**Hand-over after the customer visit: small robot chassis**

The customer sells electronics kits to hobbyists and schools. They want a two-wheel robot chassis built on a printed circuit board. Pupils solder their own sensors to it and write their own control program. It arrives with drive electronics, a programmable controller and an on/off switch. They expect to sell 3,000 a year. It must be cheap.

**What it has to do**
- Drive each wheel separately, both ways, and turn on the spot.
- Carry 100 g of added electronics anywhere on its solder area, without tipping on stops or reversals.
- Reach at least 0.2 m/s on a level floor with that load and fresh cells, and climb a 1 in 10 ramp.
- Run on 3 V from ordinary household cells, draw about 0.8 W when driving, and last 5 hours on a set. The added electronics are not counted.
- Let a pupil change the cells without tools.
- Survive a blocked wheel without burning out a motor.

**Limits**
- At most 160 mm long, 140 mm wide and 55 mm high. The height is what fits under the customer's upper card.
- At most 220 g with cells, without the added electronics.
- At least 350 solder holes on the usual 2.54 mm grid.

**What it must fit**
The customer already has a blank upper card, which stands on five M3 pillars. One is on the centre line at the nose. Two are 24.7 mm behind it, 77.6 mm apart. Two more are another 102.9 mm back, 64.4 mm apart. Our holes must match.

**Where it is used**
Dry rooms, on smooth floors and table tops. Expect dust, hair and children's hands.

Processes and suppliers are open.

---

## What 285 g asks of two small motors

I aim for 185 g with cells. With 100 g on board the weight is 0.285 × 9.81 = 2.8 N. I take rolling resistance as 5 %. The 1 in 10 ramp then needs 2.8 × (0.10 + 0.05) = 0.42 N, or 0.21 N at each wheel. On a 19 mm wheel radius that is 4.0 mN m.

The power limit picks the motor: a 130-size brushed motor with a slow winding, 3,600 rpm free at 3 V and 0.12 A at 0.59 mN m. Two of them take 2 × 0.12 × 3 = 0.72 W there. The ramp asks for only a third of that torque and 0.40 W, which leaves 0.40 W for the logic.

With 25:1 gearing at 81 % efficiency, each wheel gets 0.59 × 25 × 0.81 = 12 mN m, three times the need. At that torque the motor turns at 3,600 × (1 − 0.59/3.5) = 2,990 rpm and the wheel at 120 rpm. A 38 mm tyre then gives 0.24 m/s. A 30 mm tyre would leave the 25.7 mm wheel gear only 2 mm off the floor.

## Fitting it between the card's pillars

The pillars span 127.6 mm, so the board is 139 mm long, with ears 85 mm across for the wide pair. The solder field lies in front, with 366 holes in 14 rows. The axle comes next, then the motors, then the cells over a caster. The nose has room for three more rows, but 100 g on the foremost would leave the centre of mass only 2.2 mm behind the axle, too little even for a firm stop.

| Choice | Taken | Rejected, and why |
|---|---|---|
| Cells | Two AA | AAA: 0.8 W / 3 V × 5 h = 1.3 Ah, more than they hold. Four AA in two pairs: 185 + 46 = 231 g, too heavy |
| Cell position | Across the tail | Lengthwise: the 58 mm holder would end 106 mm behind the axle, making 166 mm overall. On top of the motors: 22.1 + 16.4 + 16.6 = 55.1 mm high before any strap |
| Reduction | Two spur stages, 10:50 each | One 5:1 stage: 2.7 mN m at the wheel, below the 4.0 needed. One 25:1 stage with the same pinion: a 125 mm gear |
| Third support | 12 mm ball caster | Skid: about 1 N × 0.3 = 0.3 N of drag with nothing on board, when the whole ramp takes only 0.27 N. Swivel wheel: it swings round at each reversal and pushes the tail aside |

The board is also the beam between axle and caster, 61 mm apart. With all 2.8 N at mid-span the moment is 43 N mm. At the rear row of screws about 39 mm of width is left, so 1.6 mm FR4 sees at most 2.6 MPa. That is very little.

## A gear train on both faces of the board

The 3 mm axle lies against the board's underside. The 2.5 mm cross shaft and the motors' flats lie on top. The board's thickness therefore sets the height between axle and cross shaft: 1.5 + 1.6 + 1.25 = 4.35 mm. A board 0.16 mm under its nominal thickness brings these centres 0.16 × 4.35 / 15.05 = 0.046 mm closer. I set the centres 0.05 mm beyond the pitch radii, which covers it.

All teeth are module 0.5. The small wheels have a profile shift of +0.3 to reduce undercut, and the large ones −0.3, so the centre distance stays the same. The large gears measure 25.7 mm over the tips, and the lower one clears the floor by 6.1 mm.

At motor stall the compound gear's small teeth carry 3.5 × 5 × 0.9 / 2.5 = 6.3 N. Over 1.5 mm of face, with a form factor of about 0.25, that is 34 MPa. Nylon stands this briefly, but not as a habit, which is one reason to limit the current.

Both gear loads together, about 8 N, bend the cross shaft 7.8 mm outside its bracket. That makes 62 N mm and 41 MPa. The gears run directly on it at 8 / (2.5 × 5.4) = 0.6 MPa, so plain bores are enough.

## Holding the axle, shafts and motors

One moulded cradle under the board carries the axle. A flat on the axle lies on a key, so tightening a wheel nut cannot turn the axle. If the caster lifts, each wheel pushes up with 1.4 N, 16.2 mm outside the board's edge. That is 22.7 N mm, or 8.6 MPa.

Each motor sits under a bracket whose front foot also traps the cross shaft. Screws in 2.4 mm holes would not set gear centres, so two dowels under each bracket pass through the board into the cradle. Three stops rise from the cradle through slots and leave each motor 0.2 mm at either end.

Each wheel runs on two short bores, one in its gear and one in its hub, with the tyre's middle between them. The nut locks on the axle's shoulder and leaves 0.4 mm of end play.

## Pieces and how they are made

At 3,000 sets, moulding suits the shaped pieces. Left and right share every part.

| Piece | Material | Process | What it asks of the shape |
|---|---|---|---|
| Main board | FR4 | Etched, drilled, routed | Inside corners of 0.5 mm radius |
| Cradle, brackets | ABS | Injection moulding | 1.2 mm walls, 1° draft |
| Pinion, wheel gear | Acetal | Injection moulding | Teeth and bore in one mould half |
| Compound gear | PA6 | Injection moulding | The same; unlike plastics wear better together |
| Hub | Acetal | Injection moulding, two slides | Tyre bed between flanges |
| Caster housing | Acetal | Injection moulding | Crush ribs instead of a precise bore |
| Tyre | Natural rubber | Compression moulding | Hollow open to the bore, so the core comes out |
| Axle | C45, nickel plated | Turned, flat milled | Thread relief at the shoulder |
| Cross shaft | Stainless 303 | Turned | Ground bar, only its ends cut |
| Wheel nut | Brass, nickel plated | Turned from hexagon bar | Neck and thread in line |

Motors, capacitors and their sleeves, cells and holder, caster unit, switch, sockets, plugs, cable tie, washers, E-clips and one size of screw are bought.

## Wires, and a blocked wheel

The circuit sits under the board. A step-up converter holds the logic at 3.3 V while the motors pull the cells down. Each motor has its own bridge. A comparator opens its return switch while the mean current is over 0.25 A, against 0.53 A at stall.

The pupil's controller only asks for speeds. A second one, whose program is fixed, works the bridges and takes at least 0.7 s between rest and full speed. From 0.29 m/s, the speed without load, that is 0.29 / 0.7 = 0.41 m/s², which is under 0.05 g, and a stop takes 10 cm. Without this a hard reversal can exceed 0.4 g and lift the caster.

The motors' leads drop through a passage in the board to plugs under the tail, and their loops stay about 12 mm above the floor. The two battery leads arch over the motors to solder pads. The slide switch's lever stands out behind the tail, away from the gears.

## Assembly and service

1. Lay the axle in the cradle, set the board on top and drive four screws.
2. Press the caster unit into its housing and screw that under the tail.
3. Set in the motors with their pinions, then the brackets. Slide the cross shaft in from the side and drive eight screws.
4. Solder the capacitors and push in the plugs.
5. Tie down the holder and solder its leads before the gears cover that area.
6. Fit washers, compound gears and E-clips, then wheels and nuts.

All screws go in from above. To change cells, release the tie's catch, lift the holder clear of the motor brackets on its leads, and pull one cell out of each side. Clear of the brackets the holder reaches 55.1 mm, so the upper card must come off first. For this to need no tool either, five knurled M3 thumb screws for its pillars must go in the box; the parts list doesn't have them yet. A wheel comes off with one nut.

## Against the brief

I estimate the empty centre of mass at 34 mm behind the axle and 24 mm high. With 100 g on the front row it moves to (185 × 34 − 100 × 49) / 285 = 4.9 mm behind. If the load's own centre is 10 mm over the board, the height becomes (185 × 24 + 100 × 32) / 285 = 27 mm, and the caster lifts at 4.9 / 27 = 0.18 g.

| Target | Verdict |
|---|---|
| 160 × 140 × 55 mm | Met: about 145 × 126 × 48, including the tie's tail and the axle ends |
| 220 g | Met by estimate: 185 g |
| 350 holes, five pillars | Met: 366 holes; 3.2 mm pillar holes in place |
| 0.2 m/s, loaded | Met by calculation: 0.24 m/s at rated torque |
| 1 in 10 ramp | Met by calculation: 12 mN m against 4.0 |
| Turn on the spot | Met: separate drives |
| 100 g anywhere without tipping | Met by calculation on the level while the drive is on: it takes 0.05 g of the front row's 0.18 g. Not shown yet with the nose down the 1 in 10 ramp, which takes another 0.1 g. Switching off at full speed is to be tested |
| 3 V, 0.8 W | Met by calculation: at the ramp's torque the motors take 2 × (0.04 + 0.20 / 7.5) × 3 = 0.40 W, and the logic rail is laid out for 0.33 W |
| 5 hours | To be tested on alkaline cells; I expect zinc-carbon to fall short, so the customer must be asked whether the kit may call for alkaline |
| Cells without tools | Met without the upper card: releasable tie, and the holder lifts to free the front cell. Open with the card on, until its thumb screws are added |
| Blocked wheel | To be tested |
| Dust, hair and children's hands | Missed: all three can get into the gears |
| Cheap | Not costed; the eight moulds weigh most, and need quotes before release |

Down the ramp the nose has only 0.03 g to spare, and that is gone if the empty centre of mass lies 1.3 mm further forward than I estimate. It must be measured on a first set, and weight added at the tail if it falls short; a support at the nose would take weight off the driven wheels. Heavy parts belong at the back of the field. The gears are open and low, so they will collect dust and hair, and children's fingers can reach them. The caster's ball meets the same dirt and has to be run in it. There are no encoders, so a straight run depends on how well the two motors match.

## Bare gears, and switching off

Besides the open points above, two hold up the release.

- Each gear train needs a cover against fingers, hair and dust, which the model that follows doesn't have. Its shape and fixing are still to be worked out. It must close the train from below as well, and let the wheel come off with its gear, and between that gear and the tyre it has only 3.6 mm. It will cost another mould and perhaps a longer axle.
- The switch cuts the drive without a ramp. The motors' idle friction then brakes with 2 × 0.04 × 7.5 × 25 / 19 = 0.8 N, up to 0.28 g before the rotors' inertia softens it. So the switch must first have the second controller ramp down, and only then cut the supply. Switching off at full speed, on the level and down the ramp, is still to be tested with 100 g on the front row.

design.py (build123d, millimetres) builds the pieces and their assembly, and ends with product, the parts list, where each made piece names the folder of its shop programs. Its other words: bodies: what moves as one, the first standing still; joins: how the copies of a body hold; joints: a tree, each at 0 in the pose drawn; holds_by: the pair that keeps a setting, or hand, or load; flexible: thin and springy; couples: gears, screws, belts and cables; rolls: how it runs on the floor; cables: drawn only; order: each copy with the way it comes from, and how far; show: about six seconds of the product at work; along: threaded on before the wire is fixed; in_place: wound, tied or threaded where it sits; yearly: how many are made in a year; spec: the ratings, loads, sizes and flows of such a product; drives: what moves each axis; tools: tool points with their payload; tolerances: datums, sizes and fits that matter, by piece. Part 1 of 2:

FILE: design.py
"""Two-wheel robot chassis on a circuit board: two 130 motors, 25:1 spur gears, a ball caster and two AA cells.

The nose points to -y and the left wheel is at +x. The switch, bridges and controllers sit on the board's underside.
"""
import math

from build123d import *


UP = (Align.CENTER, Align.CENTER, Align.MIN)
DOWN = (Align.CENTER, Align.CENTER, Align.MAX)
SIDES = (1, -1)  # left, right

# Mouldings
WALL = 1.2
DRAFT = 1
PIN_DRAFT = 0.6  # in bores
SHUT_DRAFT = 3  # where the mould's halves slide shut on each other
SQUEEZE = 0.03  # of the grooves on axle and cross shaft, which stay captive even if they are not gripped
RIB = 1.15
ROOT_R = 0.3
LEAD_IN = 0.3

# Screws: one kind, 2 x 8 pan head, which forms its own thread in the bosses under the board
SCREW_D = 2
SCREW_L = 8
SCREW_HOLE = 2.4
SCREW_HEAD_D = 3.8
SCREW_HEAD_H = 1.66
PILOT_D = 1.6
BOSS_D = 4.4
BOSS_L = 6.6  # below the board

# Gears: 10:50 twice
MODULE = 0.5
PRESSURE_ANGLE = 20
SMALL_TEETH = 10
LARGE_TEETH = 50
DOG_TEETH = 12  # the wheel gear's boss, which drives the hub
SHIFT = 0.3  # + on the small wheels, - on the large ones
THINNING = 0.03  # of each tooth
CENTRES = MODULE * (SMALL_TEETH + LARGE_TEETH) / 2 + 0.05
STAGE = LARGE_TEETH / SMALL_TEETH
GEAR_W = 1.5
SMALL_W = 3.9
GEAR_GAP = 1  # between the two large wheels
DOG_L = 4
DOG_PRESS = 0.05
PINION_L = 5
PINION_BORE = 1.98  # 1 % tight on the plain shaft; the knurl's tips bite, and its valleys take what they push aside
GEAR_PLAY = 0.1  # in the large gears' bores; with it taken up the contact ratio is 1.19
RUNNING_PLAY = 0.2
END_PLAY = 0.4

# Motor, frame size 130
MOTOR_D = 20.1
MOTOR_FLATS = 15.1
CAN_L = 20
CAN_WALL = 0.5
CAN_BOSS_D = 6.1
CAN_BOSS_H = 1.6
CAP_L = 5
CAP_WALL = 1
CAP_BOSS_D = 10
CAP_BOSS_H = 1.7
CAP_DIMPLE = (4.4, 0.4)  # round the shaft's rear end
CAP_NOTCH = (3.2, 0.7)  # in both round sides, for the can's tabs
CAP_BLOCK = (9, 0.8, 3)  # between the terminals
CAN_TAB = (2.6, 2)
MOTOR_SHAFT_D = 2
MOTOR_SHAFT_OUT = 9.5
MOTOR_SHAFT_BACK = 27.5
KNURL = (2.1, 1.9, 3.5, 12)  # tips, roots, length and teeth of the straight knurl under the pinion
BUSH_D = 5
BUSH_L = 1.6
FRONT_BUSH_Z = -CAN_WALL
REAR_BUSH_Z = -CAN_L - CAP_L + CAP_WALL - BUSH_L
CORE_D = 12.8
CORE_L = 8
CORE_Z = -9
POLE_W = 2
AIR_GAP = 0.35
MAGNET_L = 12
COMMUTATOR_D = 4
COMMUTATOR_L = 4
BRUSH_T = 0.2
BRUSH_W = 1.6
TERMINAL_X = 6.3
TERMINAL_Y = 10.1
TERMINAL_Z = -21.5
SOLDER_D = 2.6
CAPACITOR_D = 3.8
CAPACITOR_T = 1.9
CAPACITOR_Z = -7
LEG_D = 0.5
LEG_ROOT = (1, -1)  # across and along the motor, from the disc's middle
LEG_KNEE = (TERMINAL_X, TERMINAL_Z + 1.8 - CAPACITOR_Z)
SLEEVE_D = 1.9
SLEEVE_L = 11
SLEEVE_START = 1.3

# Wheel
TYRE_D = 38
TYRE_W = 16.6
TYRE_WALL = 2.8
TYRE_STRETCH = 1  # on the rim's diameter
TREAD_ANGLES = (7, 21, 35)
TREAD_W = 0.7
TREAD_DEPTH = 0.3
RIM_D = 21.8
RIM_W = 15.4
FLANGE_D = 23.6
FLANGE_T = 1.2
RIM_STEP_D = 20.4
RIM_STEP = 0.7
DISH_DEPTH = 2.5
DISH_RING_D = 16.6
DISH_RING_H = 0.4
DISH_HOLE_D = 2
DISH_HOLE_PCD = 12
INNER_BOSS_D = 9
INNER_BOSS_CORE = 4.6
OUTER_BOSS_D = 7.4
FLUTES = 12  # round the outer boss
FLUTE_W = 0.9
FLUTE_DEPTH = 0.25
HUB_MID = 11.5  # from the gear's face to the middle of the tyre
HUB_L = 19.8
WHEEL_NUT_AF = 7
WHEEL_NUT_H = 2.4
WHEEL_NUT_CHAMFER = 0.3
NECK_D = 4.6  # the nut's neck reaches into the hub and locks against the axle's shoulder
NECK_L = 1.6

# Axle and cross shaft
AXLE_D = 3
AXLE_L = 126
AXLE_THREAD = 2.5
AXLE_PITCH = 0.45
RELIEF_D = 1.9
RELIEF_W = 1
AXLE_CHAMFER = 0.35
FLAT_L = 40  # a flat underneath lies on the cradle's key, against turning and sliding
FLAT_DEPTH = 0.6
CROSS_D = 2.5
CROSS_END = 1  # beyond the clip
CROSS_CHAMFER = 0.3
CLIP_GROOVE_D = 1.9  # DIN 6799 1.9
CLIP_D = 4.5
CLIP_T = 0.5
CLIP_GROOVE_W = 0.55
WASHER_D = 6  # nylon M2.5
WASHER_BORE = 2.7
WASHER_T = 0.5

# Main board
BOARD_T = 1.6
BOARD_HALF = 33.6
NOSE_R = 43
NOSE_CENTRE = -17
EAR_X = 42.5
EAR_FRONT = -31
EAR_BACK = -26
EAR_ROOT = -33.5
SHOULDER = (36.6, -20.5)
SIDE_FRONT = -10.5
SIDE_BACK = 29
WAIST = (29.9, 51)
TAIL_HALF = 37.5
TAIL_FLARE = 75.5
TAIL_Y = 79
CORNER_R = 2
DECK_HOLE_D = 3.2  # for the kit's blank upper deck, which is not fitted
DECK_HOLES = [(0, -52.2), *[(s * x, y) for x, y in ((38.8, -27.5), (32.2, 75.4)) for s in SIDES]]
WINDOW = (5, 7)
ROUTER_R = 0.5
PEG_Y = -10.6
PEG_HOLE = 3
SCREW_INNER = 11.5
SCREW_OUTER = 27.5
ROW_Y = -6.5
FRONT_Y = 7.5
REAR_Y = 43
PAD_PITCH = 2.54
PAD_D = 1.8
PAD_HOLE = 1
FIELD_Y = -16
FIELD_ROWS = (13, 13, 14, 14, 14, 14, 14, 14, 14, 14, 13, 12, 11, 10)  # pads on each side of the middle; a load further forward would tip the nose
FIELD_GAPS = (0,)  # rows that lack their middle pair
FIELD_LINE_Y = -13.2
PLUS_PAD = (-19.5, -7.5)
MINUS_PAD = (-31.5, 11.7)
VIA_AT = (-2, 11)
VIA_HOLE = 0.8
LEAD_HOLE = 0.85
PASSAGE = (6.4, 8)  # passes the motors' plugs, and the tie at its rear end

# Heights and the gear train's centres
AXLE_Z = TYRE_D / 2
BOARD_Z = AXLE_Z + AXLE_D / 2
DECK_Z = BOARD_Z + BOARD_T
CROSS_Z = DECK_Z + CROSS_D / 2
MOTOR_Z = DECK_Z + MOTOR_FLATS / 2
CROSS_Y = math.sqrt(CENTRES**2 - (CROSS_Z - AXLE_Z) ** 2)
MOTOR_Y = CROSS_Y + math.sqrt(CENTRES**2 - (MOTOR_Z - CROSS_Z) ** 2)

# Stations along the axles, from the middle outward
MOTOR_X = 28.7
PINION_X = MOTOR_X + MOTOR_SHAFT_OUT - PINION_L
WASHER_X = BOARD_HALF + 0.1
COMPOUND_X = WASHER_X + WASHER_T + 0.1
CLIP_X = COMPOUND_X + GEAR_W + SMALL_W + 0.1
CROSS_L = 2 * (CLIP_X + CLIP_GROOVE_W + CROSS_END)
WHEEL_GEAR_X = COMPOUND_X + GEAR_W + GEAR_GAP
THRUST_X = WHEEL_GEAR_X - END_PLAY / 2
HUB_X = WHEEL_GEAR_X + GEAR_W
TYRE_X = HUB_X + HUB_MID
SHOULDER_X = HUB_X + HUB_L + END_PLAY / 2 - NECK_L

# Motor bracket
BRACKET_W = 20
BRACKET_X = (SCREW_INNER + SCREW_OUTER) / 2
BRACKET_WINDOW = (13, 11)
FOOT_EDGE = 2.1  # beyond the screws
FRONT_BEND = 1.8
REAR_BEND = 0.6
BLEND_R = 0.6
MOTOR_PLAY = 0.1  # to the walls and the roof
BEAD = (1.4, 3)  # two beads under the roof
BEAD_X = 7.5
BEAD_PRESS = 0.04  # only keeps the can from rattling; ribs and stops hold it
SIDE_RIB_W = 0.8  # two on each wall close the play and set the first stage's centres
DOWEL_D = 2  # one under each foot goes through the board into the cradle and sets the second stage's centres
DOWEL_L = 4

# Axle cradle, a frame under the board
CRADLE_EDGE = BOSS_D / 2 + 0.5  # beyond the screws
BAR_W = 2 * CRADLE_EDGE
RIB_H = 2.4
THRUST_BACK = 0.8  # the ridge's ends take the wheels' thrust, and stop here to clear the compound gears
KEY_PLAY = (0.1, 0.04)  # at each end of the axle's flat, and under it
PEG_D = 2.8
PEG_H = 1
PEG_TAB = 6
DOWEL_PLAY = 0.04
DOWEL_SLOT = 0.6  # the rear dowels' holes are so much longer
IRON_BAY_Y = -3.4  # the plate is cut back to here round the plus lead's solder joint

# Three stops rise from the cradle through the board: one before each can's face, one between the end caps
STOP_T = 1.6
STOP_PLAY = 0.2  # at each end of a motor
STOP_CLEAR = 0.2  # in the board's slots
OUTER_STOP = (5, 2.2)  # width, and height over the board
OUTER_STOP_X = MOTOR_X + STOP_PLAY + STOP_T / 2
OUTER_STOP_Y = MOTOR_Y - 4
INNER_STOP = (2 * (MOTOR_X - CAN_L - CAP_L - STOP_PLAY), 4)  # length, and height over the board
INNER_STOP_Y = MOTOR_Y + 6  # beside the caps' bosses

# Battery holder for two IEC R6 cells, back to back
HOLDER_Y = 61
HOLDER_L = 58
HOLDER_W = 25
HOLDER_H = 16.6
HOLDER_Z = DECK_Z + HOLDER_H / 2
END_T = 1.5
END_R = 3.5
CELL_D = 14.3
CELL_L = 50.3
CELL_PITCH = 15
CELL_ROOM = 14.6
LIP_Y = 10.2
TOP_VALLEY = 0.9
TOP_BAND = (2.6, 0.2)  # along the valley
BOTTOM_VALLEY = 2  # clears the caster's screws and the sockets' pins
FINGER_NOTCH = (19, 5.5)  # length, and where it starts
END_SLOT = (3, 6.5)
EYELET_D = 2.5
EYELET_BORE = 1.5
EYELET_HEAD_D = 4
EYELET_RECESS_D = 7
CONTACT_D = 10
CONTACT_T = 0.5
CONTACT_X = HOLDER_L / 2 - END_T - CONTACT_T
SPRING_L = 2 * CONTACT_X - CELL_L
SPRING_FREE = 8
SPRING_WIRE = 0.6
SPRING_RADII = (4.5, 2.8)
SPRING_TURNS = 3

# Cable tie; a catch in its head releases it, so that the cells can be changed
TIE_W = 4.8
TIE_T = 1.2
TIE_NOTCH = 6  # in the tail's edge
TIE_FRONT = HOLDER_Y - (CELL_PITCH + CELL_D) / 2
TIE_BACK = HOLDER_Y + (CELL_PITCH + CELL_D) / 2
TIE_BOW = (62.5, 34, 6.6)  # y, z and radius of the strap over the leads
TIE_HEAD = (7, 5, 6.6)
TIE_HEAD_AT = (72.5, 41.2)
TIE_TAIL = 14
TIE_TILT = 25

# Ball caster: a bought 12 mm ball transfer unit, pressed into a housing under the tail
CASTER_Y = HOLDER_Y
BALL_D = 12
BALL_PLAY = 0.1
BALL_OUT = 6.5  # from the rim's seat to the floor
CUP = (18, 9.5)  # diameter, and height over the seat
CUP_RIM = (22, 2)
CUP_COVER = (13.1, 19, 2.5)  # keeps the ball in: its two diameters and its height
CUP_PRESS = 0.15  # on the diameter over the ribs
CUP_PLAY = 0.3  # between the ribs
CUP_RIBS = 6
CUP_RIB_W = 0.8
CASTER_H = BOARD_Z - BALL_OUT
CASTER_SCREW_X = 14.5
CASTER_NOTCH = (5.6, 1.6)  # the tie passes through

# Slide switch under the tail, 8.6 x 4.4, right angle; its lever stands out behind the board
SWITCH_AT = (-11.5, 76.4)
SWITCH = (8.6, 4.5, 4.4)
SWITCH_LEVER = (2, 4, 1.5)
SWITCH_TRAVEL = 2
SWITCH_PINS = (-2, 0, 2)
SWITCH_LEGS = (-4.1, 4.1)
SWITCH_TAIL = 3.2
SWITCH_PIN_HOLE = 0.9
SWITCH_LEG_HOLE = 1.5

# Each motor's leads end in a plug under the tail, open to the rear: JST PH, two ways, side entry
SOCKET_X = 21
SOCKET_Y = HOLDER_Y
PIN_PITCH = 2
PIN_X = (-PIN_PITCH / 2, PIN_PITCH / 2)
PIN_W = 0.5
PIN_PINCH = 0.06  # of the plug's contacts
PIN_TAIL = 3.4
PIN_HOLE = 0.75
SOCKET = (5.9, 6, 4.8)
SOCKET_BACK = 0.25  # from the row of pins
SOCKET_DEPTH = 4.85
PLUG = (4.6, 6.85, 3.7)
PLUG_COLLAR = (5.8, 1, 4.5)
PLUG_KEY = (1.4, 0.5)
PLUG_NOSE = SOCKET_BACK + SOCKET[1] - SOCKET_DEPTH
LOOP_R = 3  # of the wires behind the plug
LEAD_D = 1.4
THIN_LEAD_D = 0.9


def tan(degrees):
    return math.tan(math.radians(degrees))


def polar(radius, radians):
    return radius * math.cos(radians), radius * math.sin(radians)


def corners(builder, *points):
    """The vertices of a sketch that lie nearest to these points."""
    return [builder.vertices().sort_by_distance((*p, 0))[0] for p in points]


def gear_outline(teeth, shift, tight=0):
    """Involute teeth with round roots; one tooth points along +x. tight: so much smaller all round."""
    alpha = math.radians(PRESSURE_ANGLE)
    pitch_r = MODULE * teeth / 2
    base_r = pitch_r * math.cos(alpha)
    tip_r = pitch_r + MODULE * (1 + shift) - tight
    root_r = pitch_r - MODULE * (1.25 - shift) - tight
    foot_r = root_r + 0.3 * MODULE
    start_r = max(base_r, foot_r)
    thickness = MODULE * (math.pi / 2 + 2 * shift * math.tan(alpha)) - THINNING - 2 * tight

    def half(radius):
        pressure = math.acos(min(base_r / radius, 1))
        return thickness / (2 * pitch_r) + math.tan(alpha) - alpha - math.tan(pressure) + pressure

    step = 2 * math.pi / teeth
    with BuildSketch() as outline:
        with BuildLine():
            for k in range(teeth):
                a = k * step
                for way in SIDES:
                    ThreePointArc(*[polar(r, a + way * half(r)) for r in (start_r, (start_r + tip_r) / 2, tip_r)])
                    if start_r > foot_r:
                        Line(polar(foot_r, a + way * half(foot_r)), polar(start_r, a + way * half(start_r)))
                ThreePointArc(polar(tip_r, a - half(tip_r)), polar(tip_r, a), polar(tip_r, a + half(tip_r)))
                ThreePointArc(polar(foot_r, a + half(foot_r)), polar(root_r, a + step / 2), polar(foot_r, a + step - half(foot_r)))
        make_face()
    return outline.sketch


def arch(radius, centre, at=0, foot=0):
    """A round top of that radius and centre height, on flanks that spread down to foot."""
    x, y = polar(radius, math.radians(SHUT_DRAFT))
    spread = x + (centre + y - foot) * tan(SHUT_DRAFT)
    with BuildSketch() as outline:
        with BuildLine():
            ThreePointArc((at - x, centre + y), (at, centre + radius), (at + x, centre + y))
            Polyline((at + x, centre + y), (at + spread, foot), (at - spread, foot), (at - x, centre + y))
        make_face()
    return outline.sketch


def field_pads():
    return [(s * (i + 0.5) * PAD_PITCH, FIELD_Y - row * PAD_PITCH)
            for row, count in enumerate(FIELD_ROWS) for i in range(row in FIELD_GAPS, count) for s in SIDES]


def cradle_screws():
    return [(s * x, y) for y in (ROW_Y, FRONT_Y, REAR_Y) for s in SIDES for x in (SCREW_INNER, SCREW_OUTER)]


def under_head(y):
    """What lies between the board and the heads of a row of the cradle's screws: nothing, or a bracket's foot."""
    return 0 if y == ROW_Y else WALL


def caster_screws():
    return [(s * CASTER_SCREW_X, CASTER_Y) for s in SIDES]


def bracket_dowels():
    return [(s * BRACKET_X, y) for y in (FRONT_Y, REAR_Y) for s in SIDES]


def switch_holes(places):
    return [(SWITCH_AT[0] + x, SWITCH_AT[1]) for x in places]


def main_board_outline():
    """All that the router cuts: the edge, the window, the stops' slots, the passage and the tie's notch."""
    ear_root = (math.sqrt(NOSE_R**2 - (EAR_ROOT - NOSE_CENTRE) ** 2), EAR_ROOT)
    with BuildSketch() as outline:
        with BuildLine():
            ThreePointArc((-ear_root[0], EAR_ROOT), (0, NOSE_CENTRE - NOSE_R), ear_root)
            for s in SIDES:
                Polyline((s * ear_root[0], EAR_ROOT), (s * EAR_X, EAR_FRONT), (s * EAR_X, EAR_BACK))
                ThreePointArc((s * EAR_X, EAR_BACK), (s * SHOULDER[0], SHOULDER[1]), (s * BOARD_HALF, SIDE_FRONT))
                Line((s * BOARD_HALF, SIDE_FRONT), (s * BOARD_HALF, SIDE_BACK))
                ThreePointArc((s * BOARD_HALF, SIDE_BACK), (s * WAIST[0], WAIST[1]), (s * TAIL_HALF, TAIL_FLARE))
                Line((s * TAIL_HALF, TAIL_FLARE), (s * TAIL_HALF, TAIL_Y))
            Line((-TAIL_HALF, TAIL_Y), (TAIL_HALF, TAIL_Y))
        make_face()
        fillet(corners(outline, *[(s * x, y) for x, y in ((EAR_X, EAR_FRONT), (TAIL_HALF, TAIL_Y), (TAIL_HALF, TAIL_FLARE)) for s in SIDES]), CORNER_R)
        fillet(corners(outline, *[(s * x, y) for x, y in (ear_root, (EAR_X, EAR_BACK)) for s in SIDES]), CORNER_R / 2)
        RectangleRounded(*WINDOW, ROUTER_R, mode=Mode.SUBTRACT)
        with Locations(*[(s * OUTER_STOP_X, OUTER_STOP_Y) for s in SIDES]):
            RectangleRounded(STOP_T + 2 * STOP_CLEAR, OUTER_STOP[0] + 2 * ROUTER_R, ROUTER_R, mode=Mode.SUBTRACT)
        with Locations((0, INNER_STOP_Y)):
            RectangleRounded(INNER_STOP[0] + 2 * ROUTER_R, STOP_T + 2 * STOP_CLEAR, ROUTER_R, mode=Mode.SUBTRACT)
        with Locations((0, TIE_FRONT - PASSAGE[1] / 2)):
            RectangleRounded(*PASSAGE, ROUTER_R, mode=Mode.SUBTRACT)
        with Locations((0, TAIL_Y)):
            RectangleRounded(TIE_NOTCH, 2 * (TAIL_Y - TIE_BACK), ROUTER_R, mode=Mode.SUBTRACT)
    return outline.sketch


def main_board_holes():
    """Unplated holes by diameter."""
    return [(SCREW_HOLE, cradle_screws() + caster_screws() + bracket_dowels()), (DECK_HOLE_D, DECK_HOLES), (PEG_HOLE, [(0, PEG_Y)])]


def make_main_board():
    plated = [(PAD_HOLE, field_pads()), (LEAD_HOLE, (PLUS_PAD, MINUS_PAD)), (VIA_HOLE, [VIA_AT]),
              (PIN_HOLE, [(s * SOCKET_X + x, SOCKET_Y) for s in SIDES for x in PIN_X]),
              (SWITCH_PIN_HOLE, switch_holes(SWITCH_PINS)), (SWITCH_LEG_HOLE, switch_holes(SWITCH_LEGS))]
    with BuildPart() as board:
        extrude(main_board_outline(), BOARD_T, dir=(0, 0, 1))
        for diameter, places in main_board_holes() + plated:
            with Locations(*places):
                Hole(diameter / 2)
    return board.part


def bracket_tunnel(wall=0):
    """The room for the motor, seen along its shaft; with wall, the bracket's outside."""
    top = MOTOR_FLATS + MOTOR_PLAY + wall
    waist = MOTOR_D / 2 + MOTOR_PLAY + wall
    low, high = (waist + (MOTOR_FLATS / 2 - z) * tan(SHUT_DRAFT) for z in (0, top))
    with BuildSketch() as outline:
        Polygon((-low, 0), (low, 0), (high, top), (-high, top), align=None)
        fillet(corners(outline, (-high, top)), FRONT_BEND + wall)
        fillet(corners(outline, (high, top)), REAR_BEND + wall)
    return outline.sketch


def bracket_groove():
    """The seat of the cross shaft."""
    return arch(CROSS_D / 2 + 0.02, CROSS_D / 2 - 0.02 - SQUEEZE, CROSS_Y - MOTOR_Y)


def make_motor_bracket():
    """Origin on the board, under the motor's axis."""
    front, rear, hump = FRONT_Y - MOTOR_Y, REAR_Y - MOTOR_Y, CROSS_Y - MOTOR_Y
    hump_r, side, top = CROSS_D / 2 + WALL, MOTOR_D / 2 + WALL, MOTOR_FLATS + MOTOR_PLAY + WALL
    length = rear - front + 2 * FOOT_EDGE
    with BuildPart() as bracket:
        with BuildSketch(Plane.YZ) as section:
            with Locations((hump, CROSS_D / 2)):
                Circle(hump_r)
            Rectangle(2 * length, CROSS_D, align=(Align.CENTER, Align.MAX), mode=Mode.SUBTRACT)
            with Locations(((front + rear) / 2, WALL / 2)):
                Rectangle(length + 1, WALL)
            add(bracket_tunnel(WALL))
            fillet(corners(section, (hump - hump_r, WALL), (-side, hump_r), (side, WALL)), BLEND_R)
            add(bracket_tunnel(), mode=Mode.SUBTRACT)
            add(bracket_groove(), mode=Mode.SUBTRACT)
        extrude(amount=BRACKET_W, both=True)
        with BuildSketch(), Locations((0, (front + rear) / 2)):
            RectangleRounded(BRACKET_W + 0.4, length, CORNER_R)
        extrude(amount=top + 1, taper=DRAFT, mode=Mode.INTERSECT)
        with BuildSketch(Plane.XY.offset(top)):
            RectangleRounded(*BRACKET_WINDOW, 1)
        extrude(amount=-2 * WALL, taper=SHUT_DRAFT, mode=Mode.SUBTRACT)
        with BuildSketch(Plane.XY.offset(top - WALL)), Locations(*[(s * BEAD_X, 0) for s in SIDES]):
            Rectangle(*BEAD)
        extrude(amount=-MOTOR_PLAY - BEAD_PRESS, taper=30)
        for s in SIDES:
            with BuildSketch(Plane.YZ.offset(s * BEAD_X)):  # side ribs
                add(bracket_tunnel())
                add(bracket_tunnel(-MOTOR_PLAY), mode=Mode.SUBTRACT)
                Rectangle(length, MOTOR_FLATS - FRONT_BEND, align=(Align.CENTER, Align.MIN), mode=Mode.INTERSECT)
            extrude(amount=SIDE_RIB_W / 2, both=True)
        with Locations((0, front), (0, rear)):
            Cylinder(DOWEL_D / 2, DOWEL_L, align=DOWN)
        chamfer(bracket.edges().group_by(Axis.Z)[0], LEAD_IN)
        with Locations(*[(s * (SCREW_OUTER - BRACKET_X), y) for s in SIDES for y in (front, rear)]):
            Cylinder(SCREW_HOLE / 2, WALL, align=UP, mode=Mode.SUBTRACT)
    return bracket.part


def cradle_groove():
    """The seat of the axle, seen along it."""
    return arch(AXLE_D / 2 + 0.02, AXLE_D / 2 - 0.02 - SQUEEZE).rotate(Axis.Z, 180)


def cradle_bars():
    """Middle and length along x and y of the frame's bars: two rails, their rear ends, and the stops' arms."""
    arm = OUTER_STOP_X - BRACKET_X - STOP_T / 2
    return [((0, INNER_STOP_Y), 2 * BRACKET_X, 0), *[bar for s in SIDES for bar in (
        ((s * BRACKET_X, (FRONT_Y + REAR_Y) / 2), 0, REAR_Y - FRONT_Y),
        ((s * BRACKET_X, REAR_Y), SCREW_OUTER - SCREW_INNER, 0),
        ((s * (BRACKET_X + arm / 2), OUTER_STOP_Y), arm, 0))]]


def pilot_hole():
    """For a screw that comes from above, with its lead-in; the mouth lies on z = 0."""
    lean = BOSS_L / 2 * tan(PIN_DRAFT)
    with BuildPart() as hole:
        Cone(PILOT_D / 2 - lean, PILOT_D / 2 + lean, BOSS_L, align=DOWN)
        Cone(PILOT_D / 2, PILOT_D / 2 + LEAD_IN, LEAD_IN, align=DOWN)
    return hole.part


def dowel_holes():
    """The cradle's seats for the brackets' dowels, round in front and long at the rear, with their lead-ins."""
    size = DOWEL_D + DOWEL_PLAY
    with BuildPart() as holes:
        with BuildSketch(Plane.XY.offset(-LEAD_IN)) as seats:
            for s in SIDES:
                with Locations((s * BRACKET_X, FRONT_Y)):
                    Circle(size / 2)
                with Locations((s * BRACKET_X, REAR_Y)):
                    SlotOverall(size + DOWEL_SLOT, size, rotation=90)
        extrude(amount=LEAD_IN - WALL - RIB_H)
        extrude(seats.sketch, LEAD_IN, taper=-45)
    return holes.part


def make_axle_cradle():
    """Origin on the board's underside, over the middle of the axle."""
    front, rear = ROW_Y - CRADLE_EDGE, FRONT_Y + CRADLE_EDGE
    depth, ridge = AXLE_D + WALL, AXLE_D / 2 + WALL
    with BuildPart() as cradle:
        with BuildSketch(Plane.YZ) as section:
            add(arch(ridge, AXLE_D / 2), rotation=180)
            Rectangle(2 * (ridge + BLEND_R), WALL, align=(Align.CENTER, Align.MAX))
            fillet(corners(section, (-ridge, -WALL), (ridge, -WALL)), ROOT_R)
        extrude(amount=THRUST_X + 1, both=True)
        with BuildSketch():
            Rectangle(2 * BOARD_HALF, rear - front)
            with Locations((0, THRUST_BACK)):
                Rectangle(2 * THRUST_X, THRUST_BACK - front, align=(Align.CENTER, Align.MAX))
        extrude(amount=-depth - 1, taper=DRAFT, mode=Mode.INTERSECT)
        with BuildSketch():  # plate
            with Locations((0, (front + rear) / 2)):
                RectangleRounded(2 * (SCREW_OUTER + CRADLE_EDGE), rear - front, CORNER_R)
            with Locations((0, PEG_Y + PEG_TAB / 4)):
                SlotCenterToCenter(PEG_TAB / 2, PEG_TAB, rotation=90)
            with Locations(*[(s * BRACKET_X, front) for s in SIDES]):
                RectangleRounded(SCREW_OUTER - SCREW_INNER - BAR_W, 2 * (IRON_BAY_Y - front), CORNER_R, mode=Mode.SUBTRACT)
        extrude(amount=-WALL, taper=DRAFT)
        for middle, along_x, along_y in cradle_bars():
            with BuildSketch(), Locations(middle):
                RectangleRounded(along_x + BAR_W, along_y + BAR_W, CORNER_R / 2)
            extrude(amount=-WALL, taper=DRAFT)
        with BuildSketch(Plane.XY.offset(-WALL)):  # ribs under the bars, and from the bosses to the ridge
            for middle, along_x, along_y in cradle_bars():
                with Locations(middle):
                    Rectangle(along_x + RIB, along_y + RIB)
            for x, y in cradle_screws() + bracket_dowels():
                if y < REAR_Y:
                    with Locations((x, y / 2)):
                        Rectangle(RIB, abs(y))
        extrude(amount=-RIB_H, taper=DRAFT)
        with BuildSketch(Plane.XY.offset(-WALL)), Locations(*bracket_dowels()):
            Circle((BOSS_D + DOWEL_SLOT) / 2)
        extrude(amount=-RIB_H, taper=DRAFT)
        for x, y in cradle_screws():
            with BuildSketch(Plane.XY.offset(-WALL)), Locations((x, y)):
                Circle(BOSS_D / 2)
            extrude(amount=WALL + under_head(y) - BOSS_L, taper=DRAFT)
        with BuildSketch(Plane.YZ):
            add(cradle_groove())
        extrude(amount=THRUST_X + 1, both=True, mode=Mode.SUBTRACT)
        with Locations((0, 0, FLAT_DEPTH - AXLE_D - KEY_PLAY[1])):  # key under the axle's flat
            Box(FLAT_L - 2 * KEY_PLAY[0], AXLE_D, FLAT_DEPTH, align=DOWN)
        with BuildSketch():
            RectangleRounded(*WINDOW, ROUTER_R)
        extrude(amount=-depth - 1, taper=-SHUT_DRAFT, mode=Mode.SUBTRACT)
        with Locations(*cradle_screws()):
            add(pilot_hole(), mode=Mode.SUBTRACT)
        add(dowel_holes(), mode=Mode.SUBTRACT)
        with BuildSketch(), Locations(*[(s * OUTER_STOP_X, OUTER_STOP_Y) for s in SIDES]):
            Rectangle(STOP_T, OUTER_STOP[0])
        extrude(amount=BOARD_T + OUTER_STOP[1], taper=DRAFT / 2)
        chamfer(cradle.edges().group_by(Axis.Z)[-1], LEAD_IN)
        with BuildSketch(), Locations((0, INNER_STOP_Y)):
            Rectangle(INNER_STOP[0], STOP_T)
        extrude(amount=BOARD_T + INNER_STOP[1], taper=DRAFT / 2)
        chamfer(cradle.edges().group_by(Axis.Z)[-1], LEAD_IN)
        with BuildSketch(), Locations((0, PEG_Y)):
            Circle(PEG_D / 2)
        extrude(amount=PEG_H, taper=SHUT_DRAFT)
    return cradle.part


def bore_mouth(builder):
    """The lowest full circle of a wheel, where its shaft comes in."""
    return builder.edges().filter_by(GeomType.CIRCLE).filter_by(lambda e: e.is_closed).sort_by(Axis.Z)[0]


def make_pinion():
    with BuildPart() as pinion:
        extrude(gear_outline(SMALL_TEETH, SHIFT), PINION_L, dir=(0, 0, 1))
        Hole(PINION_BORE / 2)
        chamfer(bore_mouth(pinion), LEAD_IN)
    return pinion.part


def make_compound_gear():
    with BuildPart() as gear:
        extrude(gear_outline(LARGE_TEETH, -SHIFT), GEAR_W, dir=(0, 0, 1))
        extrude(gear_outline(SMALL_TEETH, SHIFT), GEAR_W + SMALL_W, dir=(0, 0, 1))
        Hole((CROSS_D + GEAR_PLAY) / 2)
        chamfer(bore_mouth(gear), LEAD_IN)
    return gear.part


def make_wheel_gear():
    with BuildPart() as gear:
        extrude(gear_outline(LARGE_TEETH, -SHIFT), GEAR_W, dir=(0, 0, 1))
        extrude(gear_outline(DOG_TEETH, 0), GEAR_W + DOG_L, dir=(0, 0, 1))
        with BuildSketch(Plane.XZ):  # lead-in of the boss
            tip, top = MODULE * (DOG_TEETH + 2) / 2, GEAR_W + DOG_L
            Polygon((tip - 2 * LEAD_IN, top), (tip + LEAD_IN, top), (tip + LEAD_IN, top - 3 * LEAD_IN), align=None)
        revolve(axis=Axis.Z, mode=Mode.SUBTRACT)
        Hole((AXLE_D + GEAR_PLAY) / 2)
        chamfer(bore_mouth(gear), LEAD_IN)
    return gear.part


def make_hub():
    """Origin on the face that meets the wheel gear."""
    inner, outer = HUB_MID - RIM_W / 2, HUB_MID + RIM_W / 2
    floor = outer - DISH_DEPTH
    back = floor - WALL
    barrel, bore, lean = RIM_D / 2 - WALL, (AXLE_D + RUNNING_PLAY) / 2, tan(DRAFT)
    recess, recess_floor = NECK_D / 2 + RUNNING_PLAY, HUB_L - NECK_L - RUNNING_PLAY
    with BuildPart() as hub:
        with BuildSketch(Plane.XZ) as section:
            Polygon((INNER_BOSS_CORE / 2, 0), (INNER_BOSS_D / 2, 0), (INNER_BOSS_D / 2 + back * lean / 1.5, back),
                    (barrel - (back - inner) * lean, back), (barrel, inner),
                    (FLANGE_D / 2, inner), (FLANGE_D / 2, inner + FLANGE_T - 0.1), (RIM_D / 2, inner + FLANGE_T),
                    (RIM_D / 2, outer - FLANGE_T), (FLANGE_D / 2, outer - FLANGE_T + 0.1), (FLANGE_D / 2, outer),
                    (RIM_STEP_D / 2, outer), (RIM_STEP_D / 2 - 0.1, outer - RIM_STEP), (barrel - 0.2, outer - RIM_STEP),
                    (barrel - 0.3, floor + DISH_RING_H), (DISH_RING_D / 2, floor + DISH_RING_H), (DISH_RING_D / 2 - 0.1, floor),
                    (OUTER_BOSS_D / 2 + 0.1, floor), (OUTER_BOSS_D / 2, HUB_L), (recess + 0.05, HUB_L), (recess, recess_floor),
                    (bore, recess_floor), (bore, back + LEAD_IN), (INNER_BOSS_CORE / 2 - back * lean / 1.5, back), align=None)
            fillet(corners(section, (INNER_BOSS_D / 2, back), (barrel, back), (barrel, floor), (OUTER_BOSS_D / 2, floor),
                           (RIM_STEP_D / 2, outer - RIM_STEP), (RIM_D / 2, inner + FLANGE_T), (RIM_D / 2, outer - FLANGE_T)), ROOT_R)
        revolve(axis=Axis.Z)
        extrude(gear_outline(DOG_TEETH, 0, DOG_PRESS / 2), DOG_L + END_PLAY, dir=(0, 0, 1), mode=Mode.SUBTRACT)
        with Locations((0, 0, back)), PolarLocations(DISH_HOLE_PCD / 2, 3):
            Cylinder(DISH_HOLE_D / 2, WALL, align=UP, mode=Mode.SUBTRACT)
        with Locations((0, 0, floor + DISH_RING_H)), PolarLocations((OUTER_BOSS_D + FLUTE_W) / 2 - FLUTE_DEPTH, FLUTES, start_angle=180 / FLUTES):
            Cone(FLUTE_W / 2 - 0.05, FLUTE_W / 2, HUB_L - floor, align=UP, mode=Mode.SUBTRACT)
    return hub.part


def tyre_hollow():
    """Centre and radius of the hollow's section."""
    radius = TYRE_W / 2 - TYRE_WALL - 0.8
    return TYRE_D / 2 - TYRE_WALL - radius, radius


def make_tyre():
    crown = TYRE_W / 2
    centre, bead = TYRE_D / 2 - crown, RIM_W / 2 - FLANGE_T
    lip = FLANGE_D / 2 + 0.1
    hollow_at, hollow_r = tyre_hollow()
    with BuildPart() as tyre:
        with BuildSketch(Plane.XZ) as section:
            with Locations((centre, 0)):
                Circle(crown)
            Rectangle(2 * lip, 2 * TYRE_W, mode=Mode.SUBTRACT)
            fillet(corners(section, (lip, crown), (lip, -crown)), 1.2)
            with Locations(((RIM_D - TYRE_STRETCH) / 2, 0)):
                Rectangle(crown / 4, 2 * bead, align=(Align.MIN, Align.CENTER))
            with Locations((hollow_at, 0)):
                Circle(hollow_r, mode=Mode.SUBTRACT)
            groove_at = crown + TREAD_W / 2 - TREAD_DEPTH
            with Locations((centre, 0)), Locations(*[polar(groove_at, math.radians(s * a)) for a in TREAD_ANGLES for s in SIDES]):
                Circle(TREAD_W / 2, mode=Mode.SUBTRACT)
        revolve(axis=Axis.Z)
    return tyre.part


def make_axle():
    """Origin in the middle; both ends are threaded M2.5, and the flat looks to -y."""
    end, r = AXLE_L / 2, AXLE_THREAD / 2
    half = [(AXLE_D / 2, SHOULDER_X), (RELIEF_D / 2, SHOULDER_X), (RELIEF_D / 2, SHOULDER_X + RELIEF_W), (r, SHOULDER_X + RELIEF_W),
            (r, end - AXLE_CHAMFER), (r - AXLE_CHAMFER, end), (0, end)]
    with BuildPart() as axle:
        with BuildSketch(Plane.XZ):
            Polygon(*[(x, -z) for x, z in reversed(half)], *half, align=None)
        revolve(axis=Axis.Z)
        with Locations((0, FLAT_DEPTH - AXLE_D / 2)):
            Box(AXLE_D, AXLE_D, FLAT_L, align=(Align.CENTER, Align.MAX, Align.CENTER), mode=Mode.SUBTRACT)
    return axle.part


def make_cross_shaft():
    with BuildPart() as shaft:
        Cylinder(CROSS_D / 2, CROSS_L)
        chamfer(shaft.edges().filter_by(GeomType.CIRCLE), CROSS_CHAMFER)
        with BuildSketch(Plane.XZ), Locations(*[(CLIP_GROOVE_D / 2, s * (CLIP_X + CLIP_GROOVE_W / 2)) for s in SIDES]):
            Rectangle(CROSS_D, CLIP_GROOVE_W, align=(Align.MIN, Align.CENTER))
        revolve(axis=Axis.Z, mode=Mode.SUBTRACT)
    return shaft.part


def hexagon_nut(across, height, thread, edge):
    corner = across / math.sqrt(3)
    with BuildPart() as nut:
        with BuildSketch(Plane.XZ):
            Polygon((thread / 2, 0), (across / 2 - 0.05, 0), (corner + 0.05, edge), (corner + 0.05, height - edge),
                    (across / 2 - 0.05, height), (thread / 2, height), align=None)
        revolve(axis=Axis.Z)
        with BuildSketch():
            RegularPolygon(across / 2, 6, major_radius=False)
        extrude(amount=height, mode=Mode.INTERSECT)
    return nut.part


def make_wheel_nut():
    """Origin on the end of its neck."""
    with BuildPart() as nut:
        Cylinder(NECK_D / 2, NECK_L, align=UP)
        chamfer(nut.edges().sort_by(Axis.Z)[0], WHEEL_NUT_CHAMFER)
        with Locations((0, 0, NECK_L)):
            add(hexagon_nut(WHEEL_NUT_AF, WHEEL_NUT_H, AXLE_THREAD, WHEEL_NUT_CHAMFER))
        Hole(AXLE_THREAD / 2)
    return nut.part


def caster_notch():
    """The way of the cable tie across the caster's top, seen along it."""
    width, depth = CASTER_NOTCH
    half, spread = width / 2, (depth + 1) * tan(SHUT_DRAFT)
    with BuildSketch() as outline:
        Polygon((-half, CASTER_H - depth), (half, CASTER_H - depth), (half + spread, CASTER_H + 1), (-half - spread, CASTER_H + 1), align=None)
        fillet(outline.vertices().group_by(Axis.Y)[0], ROOT_R)
    return outline.sketch


def make_caster_housing():
    """Origin on the face that the cup's rim seats on."""
    bore, crest, lean = CUP[0] / 2 + CUP_PLAY, (CUP[0] - CUP_PRESS) / 2, tan(PIN_DRAFT)
    grip = CUP[1] - CORNER_R
    screws = [(s * CASTER_SCREW_X, 0) for s in SIDES]
    with BuildPart() as housing:
        Cone(bore + WALL, bore + WALL + CASTER_H * lean, CASTER_H, align=UP)
        with BuildSketch(Plane.XY.offset(CASTER_H)):  # ears
            RectangleRounded(2 * CASTER_SCREW_X + BAR_W, BAR_W, CORNER_R)
        extrude(amount=-WALL, taper=DRAFT)
        with BuildSketch(Plane.XY.offset(CASTER_H - WALL)):  # bosses, tied to the tube
            with Locations(*screws):
                Circle(BOSS_D / 2)
            Rectangle(2 * CASTER_SCREW_X, RIB)
        extrude(amount=WALL - BOSS_L, taper=DRAFT)
        Cone(bore, bore - CASTER_H * lean, CASTER_H, align=UP, mode=Mode.SUBTRACT)
        for k in range(CUP_RIBS // 2):  # crush ribs
            with BuildSketch(Plane.XZ.rotated((0, 0, k * 360 / CUP_RIBS))):
                Trapezoid(CUP_RIB_W, CASTER_H, 90 + DRAFT, align=(Align.CENTER, Align.MIN))
            extrude(amount=bore + LEAD_IN, both=True)
        with BuildSketch(Plane.XZ):  # their lead-ins, and crests that are straight where they grip
            Polygon((0, 0), (bore - 0.1, 0), (crest, 1), (crest, grip), (crest - (CASTER_H - grip) * lean, CASTER_H), (0, CASTER_H), align=None)
        revolve(axis=Axis.Z, mode=Mode.SUBTRACT)
        with BuildSketch(Plane.XZ):
            add(caster_notch())
        extrude(amount=CUP[0], both=True, mode=Mode.SUBTRACT)
        with Locations(*[(*place, CASTER_H) for place in screws]):
            add(pilot_hole(), mode=Mode.SUBTRACT)
    return housing.part


# Bought: the motor, in its parts. Its front lies on z = 0, the shaft points to +z and the terminals to +y.
def motor_outline(z, inset=0):
    with BuildSketch(Plane.XY.offset(z)) as outline:
        Circle(MOTOR_D / 2 - inset)
        Rectangle(MOTOR_D + 1, MOTOR_FLATS - 2 * inset, mode=Mode.INTERSECT)
    return outline.sketch


def brush_outline():
    """A leaf from the terminal down to the commutator's side."""
    x, foot, knee = TERMINAL_X, COMMUTATOR_D / 2, MOTOR_FLATS / 2 - 2.5
    with BuildSketch() as outline:
        Polygon((foot, -1.5), (foot + BRUSH_T, -1.5), (foot + BRUSH_T, 1), (x + BRUSH_T / 2, knee), (x + BRUSH_T / 2, TERMINAL_Y - 0.5),
                (x - BRUSH_T / 2, TERMINAL_Y - 0.5), (x - BRUSH_T / 2, knee + BRUSH_T / 2), (foot, 1 + BRUSH_T / 2), align=None)
    return outline.sketch


def make_motor_can():
    with BuildPart() as can:
        extrude(motor_outline(0), -CAN_L)
        fillet(can.faces().sort_by(Axis.Z)[-1].edges(), 0.9)
        Cylinder(CAN_BOSS_D / 2, CAN_BOSS_H, align=UP)
        fillet(can.edges().sort_by(Axis.Z)[-1], 0.5)
        extrude(motor_outline(-CAN_WALL, CAN_WALL), -CAN_L, mode=Mode.SUBTRACT)
        with Locations((0, 0, FRONT_BUSH_Z)):
            Cylinder(BUSH_D / 2, BUSH_L, align=UP, mode=Mode.SUBTRACT)
        Hole(MOTOR_SHAFT_D / 2 + 0.6)
        with BuildSketch(Plane.XY.offset(-CAN_L)):  # tabs that hold the cap
            Circle(MOTOR_D / 2)
            Circle(MOTOR_D / 2 - CAN_WALL, mode=Mode.SUBTRACT)
            Rectangle(MOTOR_D + 1, CAN_TAB[0], mode=Mode.INTERSECT)
        extrude(amount=-CAN_TAB[1])
    return can.part


def make_motor_end_cap():
    with BuildPart() as cap:
        extrude(motor_outline(-CAN_L), -CAP_L)
        fillet(cap.faces().sort_by(Axis.Z)[0].edges(), 0.8)
        with Locations((0, 0, -CAN_L - CAP_L)):
            Cylinder(CAP_BOSS_D / 2, CAP_BOSS_H, align=DOWN)
        fillet(cap.edges().sort_by(Axis.Z)[0], 0.6)
        with Locations((0, 0, -CAN_L - CAP_L - CAP_BOSS_H)):
            Cylinder(CAP_DIMPLE[0] / 2, CAP_DIMPLE[1], align=UP, mode=Mode.SUBTRACT)
        with Locations(*[(s * MOTOR_D / 2, 0, -CAN_L) for s in SIDES]):
            Box(2 * CAP_NOTCH[1], CAP_NOTCH[0], CAP_L, align=DOWN, mode=Mode.SUBTRACT)
        with Locations((0, MOTOR_FLATS / 2, TERMINAL_Z)):
            Box(*CAP_BLOCK, align=(Align.CENTER, Align.MIN, Align.CENTER))
        extrude(motor_outline(-CAN_L, CAN_WALL), 1.5)  # spigot in the can
        extrude(motor_outline(-CAN_L + 1.5, CAN_WALL + CAP_WALL), CAP_WALL - CAP_L - 1.5, mode=Mode.SUBTRACT)
        with Locations((0, 0, REAR_BUSH_Z)):
            Cylinder(BUSH_D / 2, BUSH_L, align=UP, mode=Mode.SUBTRACT)
        Hole(MOTOR_SHAFT_D / 2 + 0.2)
        with Locations(*[(s * TERMINAL_X, MOTOR_FLATS / 2, TERMINAL_Z) for s in SIDES]):
            Box(BRUSH_T, 6, BRUSH_W, mode=Mode.SUBTRACT)
    return cap.part


def make_motor_brush():
    """With its terminal and the solder on it; the second one is turned over."""
    with BuildPart() as brush:
        extrude(brush_outline(), BRUSH_W / 2, both=True)
        with Locations((TERMINAL_X, TERMINAL_Y)):
            Sphere(SOLDER_D / 2)
            Hole(LEG_D / 2 + 0.02)
    return brush.part


def make_motor_bush():
    with BuildPart() as bush:
        Cylinder(BUSH_D / 2, BUSH_L, align=UP)
        Hole(MOTOR_SHAFT_D / 2 + 0.02)
    return bush.part


def make_motor_magnet():
    with BuildPart() as magnet:
        with BuildSketch():
            Circle(MOTOR_D / 2 - CAN_WALL)
            Circle(CORE_D / 2 + AIR_GAP, mode=Mode.SUBTRACT)
            Rectangle(MOTOR_D, MOTOR_FLATS - 3, align=(Align.MIN, Align.CENTER), mode=Mode.INTERSECT)
        extrude(amount=MAGNET_L / 2, both=True)
    return magnet.part


def make_motor_rotor():
    """Shaft, three-pole core and thrust collars."""
    with BuildPart() as rotor:
        with Locations((0, 0, MOTOR_SHAFT_OUT)):
            Cylinder(MOTOR_SHAFT_D / 2, MOTOR_SHAFT_OUT + MOTOR_SHAFT_BACK, align=DOWN)
        chamfer(rotor.edges().filter_by(GeomType.CIRCLE), 0.2)
        *across, length, teeth = KNURL
        with BuildSketch(Plane.XY.offset(MOTOR_SHAFT_OUT - PINION_L / 2)):
            Polygon(*[polar(across[k % 2] / 2, k * math.pi / teeth) for k in range(2 * teeth)], align=None)
        extrude(amount=length / 2, both=True)
        with BuildSketch(Plane.XY.offset(CORE_Z)):
            Circle(CORE_D / 2)
            Circle(CORE_D / 2 - 0.9, mode=Mode.SUBTRACT)
            with PolarLocations(CORE_D / 2, 3, start_angle=60):
                Rectangle(4, 2, mode=Mode.SUBTRACT)
            with PolarLocations(CORE_D / 4, 3):
                Rectangle(CORE_D / 2 - 1, POLE_W)
            Circle(MOTOR_SHAFT_D)
        extrude(amount=CORE_L / 2, both=True)
        with Locations((0, 0, FRONT_BUSH_Z - 0.35), (0, 0, REAR_BUSH_Z + BUSH_L + 0.35)):
            Cylinder(COMMUTATOR_D / 2 - 0.2, 0.5)
    return rotor.part


def make_motor_coil():
    with BuildPart() as coil:
        with BuildSketch(Plane.YZ.offset(MOTOR_SHAFT_D + 0.2)):
            RectangleRounded(POLE_W + 3.4, CORE_L + 3.4, 1.8)
            Rectangle(POLE_W, CORE_L, mode=Mode.SUBTRACT)
        extrude(amount=2.5)
    return coil.part


def make_motor_commutator():
    with BuildPart() as commutator:
        Cylinder(COMMUTATOR_D / 2, COMMUTATOR_L, align=UP)
        with PolarLocations(COMMUTATOR_D / 2, 3):
            Box(0.6, 0.2, COMMUTATOR_L, align=UP, mode=Mode.SUBTRACT)
        with Locations((0, 0, COMMUTATOR_L)):
            Cylinder(COMMUTATOR_D / 2 + 1, 1, align=UP)
        Hole(MOTOR_SHAFT_D / 2)
    return commutator.part


def make_capacitor():
    """The disc lies flat over the motor, and its legs spread to the terminals."""
    with BuildPart() as capacitor:
        Cylinder(CAPACITOR_D / 2, CAPACITOR_T, rotation=(90, 0, 0))
        fillet(capacitor.edges().filter_by(GeomType.CIRCLE), 0.8)
        for s in SIDES:
            with BuildLine() as leg:
                FilletPolyline(*[(s * x, 0, z) for x, z in (LEG_ROOT, LEG_KNEE, (TERMINAL_X, TERMINAL_Z - 1 - CAPACITOR_Z))], radius=1)
            with BuildSketch(Plane(leg.wire() @ 0, z_dir=leg.wire() % 0)):
                Circle(LEG_D / 2)
            sweep(path=leg.wire())
    return capacitor.part


def make_lead_sleeve():
    with BuildPart() as sleeve:
        Cylinder(SLEEVE_D / 2, SLEEVE_L, align=UP)
        Hole(LEG_D / 2 + 0.05)
    return sleeve.part


# Bought: the battery holder, in its parts. Origin in its middle, the cells along x.
def make_holder_body():
    inside = HOLDER_L - 2 * END_T
    cells = [(s * CELL_PITCH / 2, 0) for s in SIDES]
    with BuildPart() as body:
        with BuildSketch(Plane.YZ) as section:
            with Locations(*cells):
                Circle(HOLDER_H / 2)
            with Locations((0, (BOTTOM_VALLEY - TOP_VALLEY) / 2)):
                Rectangle(CELL_PITCH, HOLDER_H - TOP_VALLEY - BOTTOM_VALLEY)
            fillet(corners(section, *[(s * CELL_PITCH / 4, HOLDER_H / 2 - TOP_VALLEY) for s in SIDES]), 8)
            with Locations((0, HOLDER_H / 2 - TOP_VALLEY)):
                Rectangle(TOP_BAND[0], 2 * TOP_BAND[1])
            with Locations(*cells):
                Circle(CELL_ROOM / 2, mode=Mode.SUBTRACT)
            Rectangle(2 * LIP_Y, 2 * HOLDER_H, mode=Mode.INTERSECT)
        extrude(amount=inside / 2, both=True)
        with BuildSketch():
            for length, start, x in ((*FINGER_NOTCH, 0), *[(*END_SLOT, s * (inside - END_SLOT[0]) / 2) for s in SIDES]):
                with Locations((x, start + LIP_Y / 2), (x, -start - LIP_Y / 2)):
                    RectangleRounded(length, LIP_Y, 1)
        extrude(amount=HOLDER_H, both=True, mode=Mode.SUBTRACT)
        with Locations((inside / 2, 0, 0)):
            Box(2 * CONTACT_T, CELL_PITCH, CONTACT_D / 2, mode=Mode.SUBTRACT)  # way for the bridge
        for s in SIDES:
            with BuildSketch(Plane.YZ.offset(s * inside / 2)):
                RectangleRounded(HOLDER_W, HOLDER_H, END_R)
                with Locations(*cells):
                    Circle(EYELET_D / 2, mode=Mode.SUBTRACT)
            extrude(amount=s * END_T)
            with BuildSketch(Plane.YZ.offset(s * HOLDER_L / 2)), Locations(*cells):
                Circle(EYELET_RECESS_D / 2)
            extrude(amount=-s * CONTACT_T, mode=Mode.SUBTRACT)
    return body.part


def make_holder_terminal():
    """A contact plate with its eyelet; the face toward the cell lies on z = 0."""
    with BuildPart() as terminal:
        Cylinder(CONTACT_D / 2, CONTACT_T, align=UP)
        Cylinder(EYELET_D / 2, END_T, align=UP)
        with Locations((0, 0, END_T)):
            Cylinder(EYELET_HEAD_D / 2, CONTACT_T, align=UP)
        fillet(terminal.edges().sort_by(Axis.Z)[-1], 0.3)
        Hole(EYELET_BORE / 2)
    return terminal.part


def make_holder_spring_terminal():
    """Its eyelet goes on through the spring's flat turns and is rolled over them."""
    with BuildPart() as terminal:
        add(make_holder_terminal())
        Cylinder(EYELET_D / 2, SPRING_WIRE, align=DOWN)
        with Locations((0, 0, -SPRING_WIRE)):
            Cylinder(EYELET_HEAD_D / 2, CONTACT_T, align=DOWN)
        Hole(EYELET_BORE / 2)
    return terminal.part


def make_holder_bridge():
    """Puts the two cells in series."""
    with BuildPart() as bridge:
        Box(CELL_PITCH - CONTACT_D / 2, CONTACT_D / 3, CONTACT_T, align=UP)
        for s, terminal in ((1, make_holder_terminal()), (-1, make_holder_spring_terminal())):
            with Locations((s * CELL_PITCH / 2, 0)):
                add(terminal)
    return bridge.part

def make_holder_spring():
    """As the cell presses it, from SPRING_FREE down to SPRING_L."""
    height = SPRING_L - SPRING_WIRE / 2
    cone = -math.degrees(math.atan((SPRING_RADII[0] - SPRING_RADII[1]) / height))
    with BuildPart() as spring:
        with BuildLine():
            coil = Helix(height / SPRING_TURNS, height, SPRING_RADII[0], center=(0, 0, SPRING_WIRE / 4), cone_angle=cone)
        with BuildSketch(Plane(coil @ 0, z_dir=coil % 0)):
            Circle(SPRING_WIRE / 2)
        sweep(path=coil, is_frenet=True)
        Cylinder(CONTACT_D / 2, SPRING_WIRE, align=UP)  # the first turns, wound flat and riveted to the contact
        Box(CELL_D, CELL_D, SPRING_L, align=UP, mode=Mode.INTERSECT)
        Hole(EYELET_D / 2)
    return spring.part


def make_cell():
    with BuildPart() as cell:
        Cylinder(CELL_D / 2, CELL_L - 1.2, align=UP)
        chamfer(cell.edges().filter_by(GeomType.CIRCLE), 0.4)
        Cylinder(2.55, CELL_L, align=UP)
    return cell.part


def make_cable_tie():
    """Closed round cells, leads and board, with its tail cut short. Origin under the board, at the holder's middle."""
    front, back, cell_z = TIE_FRONT - HOLDER_Y, TIE_BACK - HOLDER_Y, HOLDER_Z - BOARD_Z
    bow_y, bow_z, bow_r = TIE_BOW[0] - HOLDER_Y, TIE_BOW[1] - BOARD_Z, TIE_BOW[2]
    lead_y, lead_r = -CELL_PITCH / 2, LEAD_D + 0.3
    rounds = [((back - CELL_D / 2, cell_z), CELL_D / 2), ((bow_y, bow_z), bow_r), ((lead_y + 0.5, cell_z + CELL_D / 2 + 0.6), lead_r), ((front + CELL_D / 2, cell_z), CELL_D / 2)]

    def loop(grow):
        """The strap's line round the circles that it lies on."""
        stations = [((back, 0), 0), *rounds, ((front, 0), 0)]
        normals = []
        for (a, ra), (b, rb) in zip(stations, stations[1:] + stations[:1]):
            normals.append(math.atan2(b[1] - a[1], b[0] - a[0]) - math.acos((ra - rb) / math.dist(a, b)))
        with BuildSketch() as outline:
            with BuildLine():
                for k, (centre, radius) in enumerate(stations):
                    on = lambda station, angle: Vector(station[0]) + Vector(polar(station[1] + grow, angle))
                    before, after = normals[k - 1], normals[k]
                    if radius + grow:
                        ThreePointArc(*[on((centre, radius), before + f * ((after - before) % math.tau)) for f in (0, 0.5, 1)])
                    Line(on((centre, radius), after), on(stations[(k + 1) % len(stations)], after))
            make_face()
        return outline.sketch

    head = Location((0, TIE_HEAD_AT[0] - HOLDER_Y, TIE_HEAD_AT[1] - BOARD_Z), (TIE_TILT, 0, 0))
    with BuildPart() as tie:
        with Locations(head):
            Box(*TIE_HEAD)
        fillet(tie.edges(), 0.8)
        with Locations(head):
            Box(TIE_W, TIE_TAIL, TIE_T, align=(Align.CENTER, Align.MIN, Align.CENTER))
        with BuildSketch(Plane.YZ):
            add(loop(TIE_T))
            add(loop(0), mode=Mode.SUBTRACT)
        extrude(amount=TIE_W / 2, both=True)
    return tie.part


# Bought: socket and plug. Origin on the board, amid the row of pins; the mouth faces +y.
def plug_section():
    """The plug's body and its key, seen from the mouth."""
    with BuildSketch() as outline:
        with Locations((0, SOCKET[2] / 2)):
            Rectangle(PLUG[0], PLUG[2])
        with Locations((0, (SOCKET[2] + PLUG[2]) / 2)):
            Rectangle(*PLUG_KEY, align=(Align.CENTER, Align.MIN))
    return outline.sketch


def make_socket():
    mouth, middle = SOCKET_BACK + SOCKET[1], SOCKET[2] / 2
    with BuildPart() as socket:
        with Locations((0, SOCKET_BACK)):
            Box(*SOCKET, align=(Align.CENTER, Align.MIN, Align.MIN))
        with BuildSketch(Plane.XZ.offset(-mouth)):
            add(plug_section())
            with Locations((0, SOCKET[2])):
                Rectangle(PLUG_KEY[0], PLUG_KEY[1])
        extrude(amount=SOCKET_DEPTH, mode=Mode.SUBTRACT)
        with Locations(*[(x, 0, middle) for x in PIN_X]):
            Box(PIN_W, PIN_W, middle + PIN_TAIL, align=DOWN)
        with Locations(*[(x, -PIN_W / 2, middle) for x in PIN_X]):
            Box(PIN_W, PLUG_NOSE + PIN_TAIL, PIN_W, align=(Align.CENTER, Align.MIN, Align.CENTER))
    return socket.part


def make_plug():
    back, middle = PLUG_NOSE + PLUG[1], SOCKET[2] / 2
    with BuildPart() as plug:
        with BuildSketch(Plane.XZ.offset(-back)):
            add(plug_section())
        extrude(amount=PLUG[1])
        with Locations((0, back, middle)):
            Box(*PLUG_COLLAR, align=(Align.CENTER, Align.MAX, Align.CENTER))
        with BuildSketch(Plane.XZ.offset(-back)), Locations(*[(x, middle) for x in PIN_X]):
            Rectangle(PIN_W - PIN_PINCH, PIN_W - PIN_PINCH)
        extrude(amount=PLUG[1], mode=Mode.SUBTRACT)
    return plug.part


# Bought: the slide switch. Origin on the board, amid its pins; the lever points to -y and is drawn at off.
def make_switch_body():
    length, depth, height = SWITCH
    with BuildPart() as body:
        with Locations((0, 0, height / 2)):
            Box(length - 0.4, depth, height - 0.4)  # base
        with Locations((0, -depth / 2, height / 2)):
            Box(length, depth - 0.8, height, align=(Align.CENTER, Align.MIN, Align.CENTER))  # steel frame folded round it
            Box(SWITCH_LEVER[0] + SWITCH_TRAVEL + 0.2, 2, SWITCH_LEVER[2] + 0.2, mode=Mode.SUBTRACT)
        with Locations(*[(x, 0, -SWITCH_TAIL) for x in SWITCH_PINS]):
            Box(0.6, 0.4, 4, align=UP)
        with Locations(*[(x, 0, 0.2 - SWITCH_TAIL) for x in SWITCH_LEGS]):
            Box(0.3, 1.1, 4, align=UP)
    return body.part


def make_switch_lever():
    width, out, thickness = SWITCH_LEVER
    with BuildPart() as lever:
        with Locations((-SWITCH_TRAVEL / 2, -SWITCH[1] / 2 - out, SWITCH[2] / 2)):
            Box(width, out + 0.95, thickness, align=(Align.CENTER, Align.MIN, Align.CENTER))
    return lever.part


# Bought: the ball transfer unit. Origin on the rim's seat; the small balls that carry the large one are left out
def make_caster_cup():
    with BuildPart() as cup:
        Cylinder(CUP[0] / 2, CUP[1], align=UP)
        fillet(cup.edges().sort_by(Axis.Z)[-1], CORNER_R)
        Cylinder(CUP_RIM[0] / 2, CUP_RIM[1], align=DOWN)
        Cone(CUP_COVER[0] / 2, CUP_COVER[1] / 2, CUP_COVER[2], align=DOWN)
        with Locations((0, 0, BALL_D / 2 - BALL_OUT)):
            Sphere(BALL_D / 2 + BALL_PLAY, mode=Mode.SUBTRACT)
    return cup.part


def make_ball():
    with BuildPart() as ball:
        Sphere(BALL_D / 2)
    return ball.part
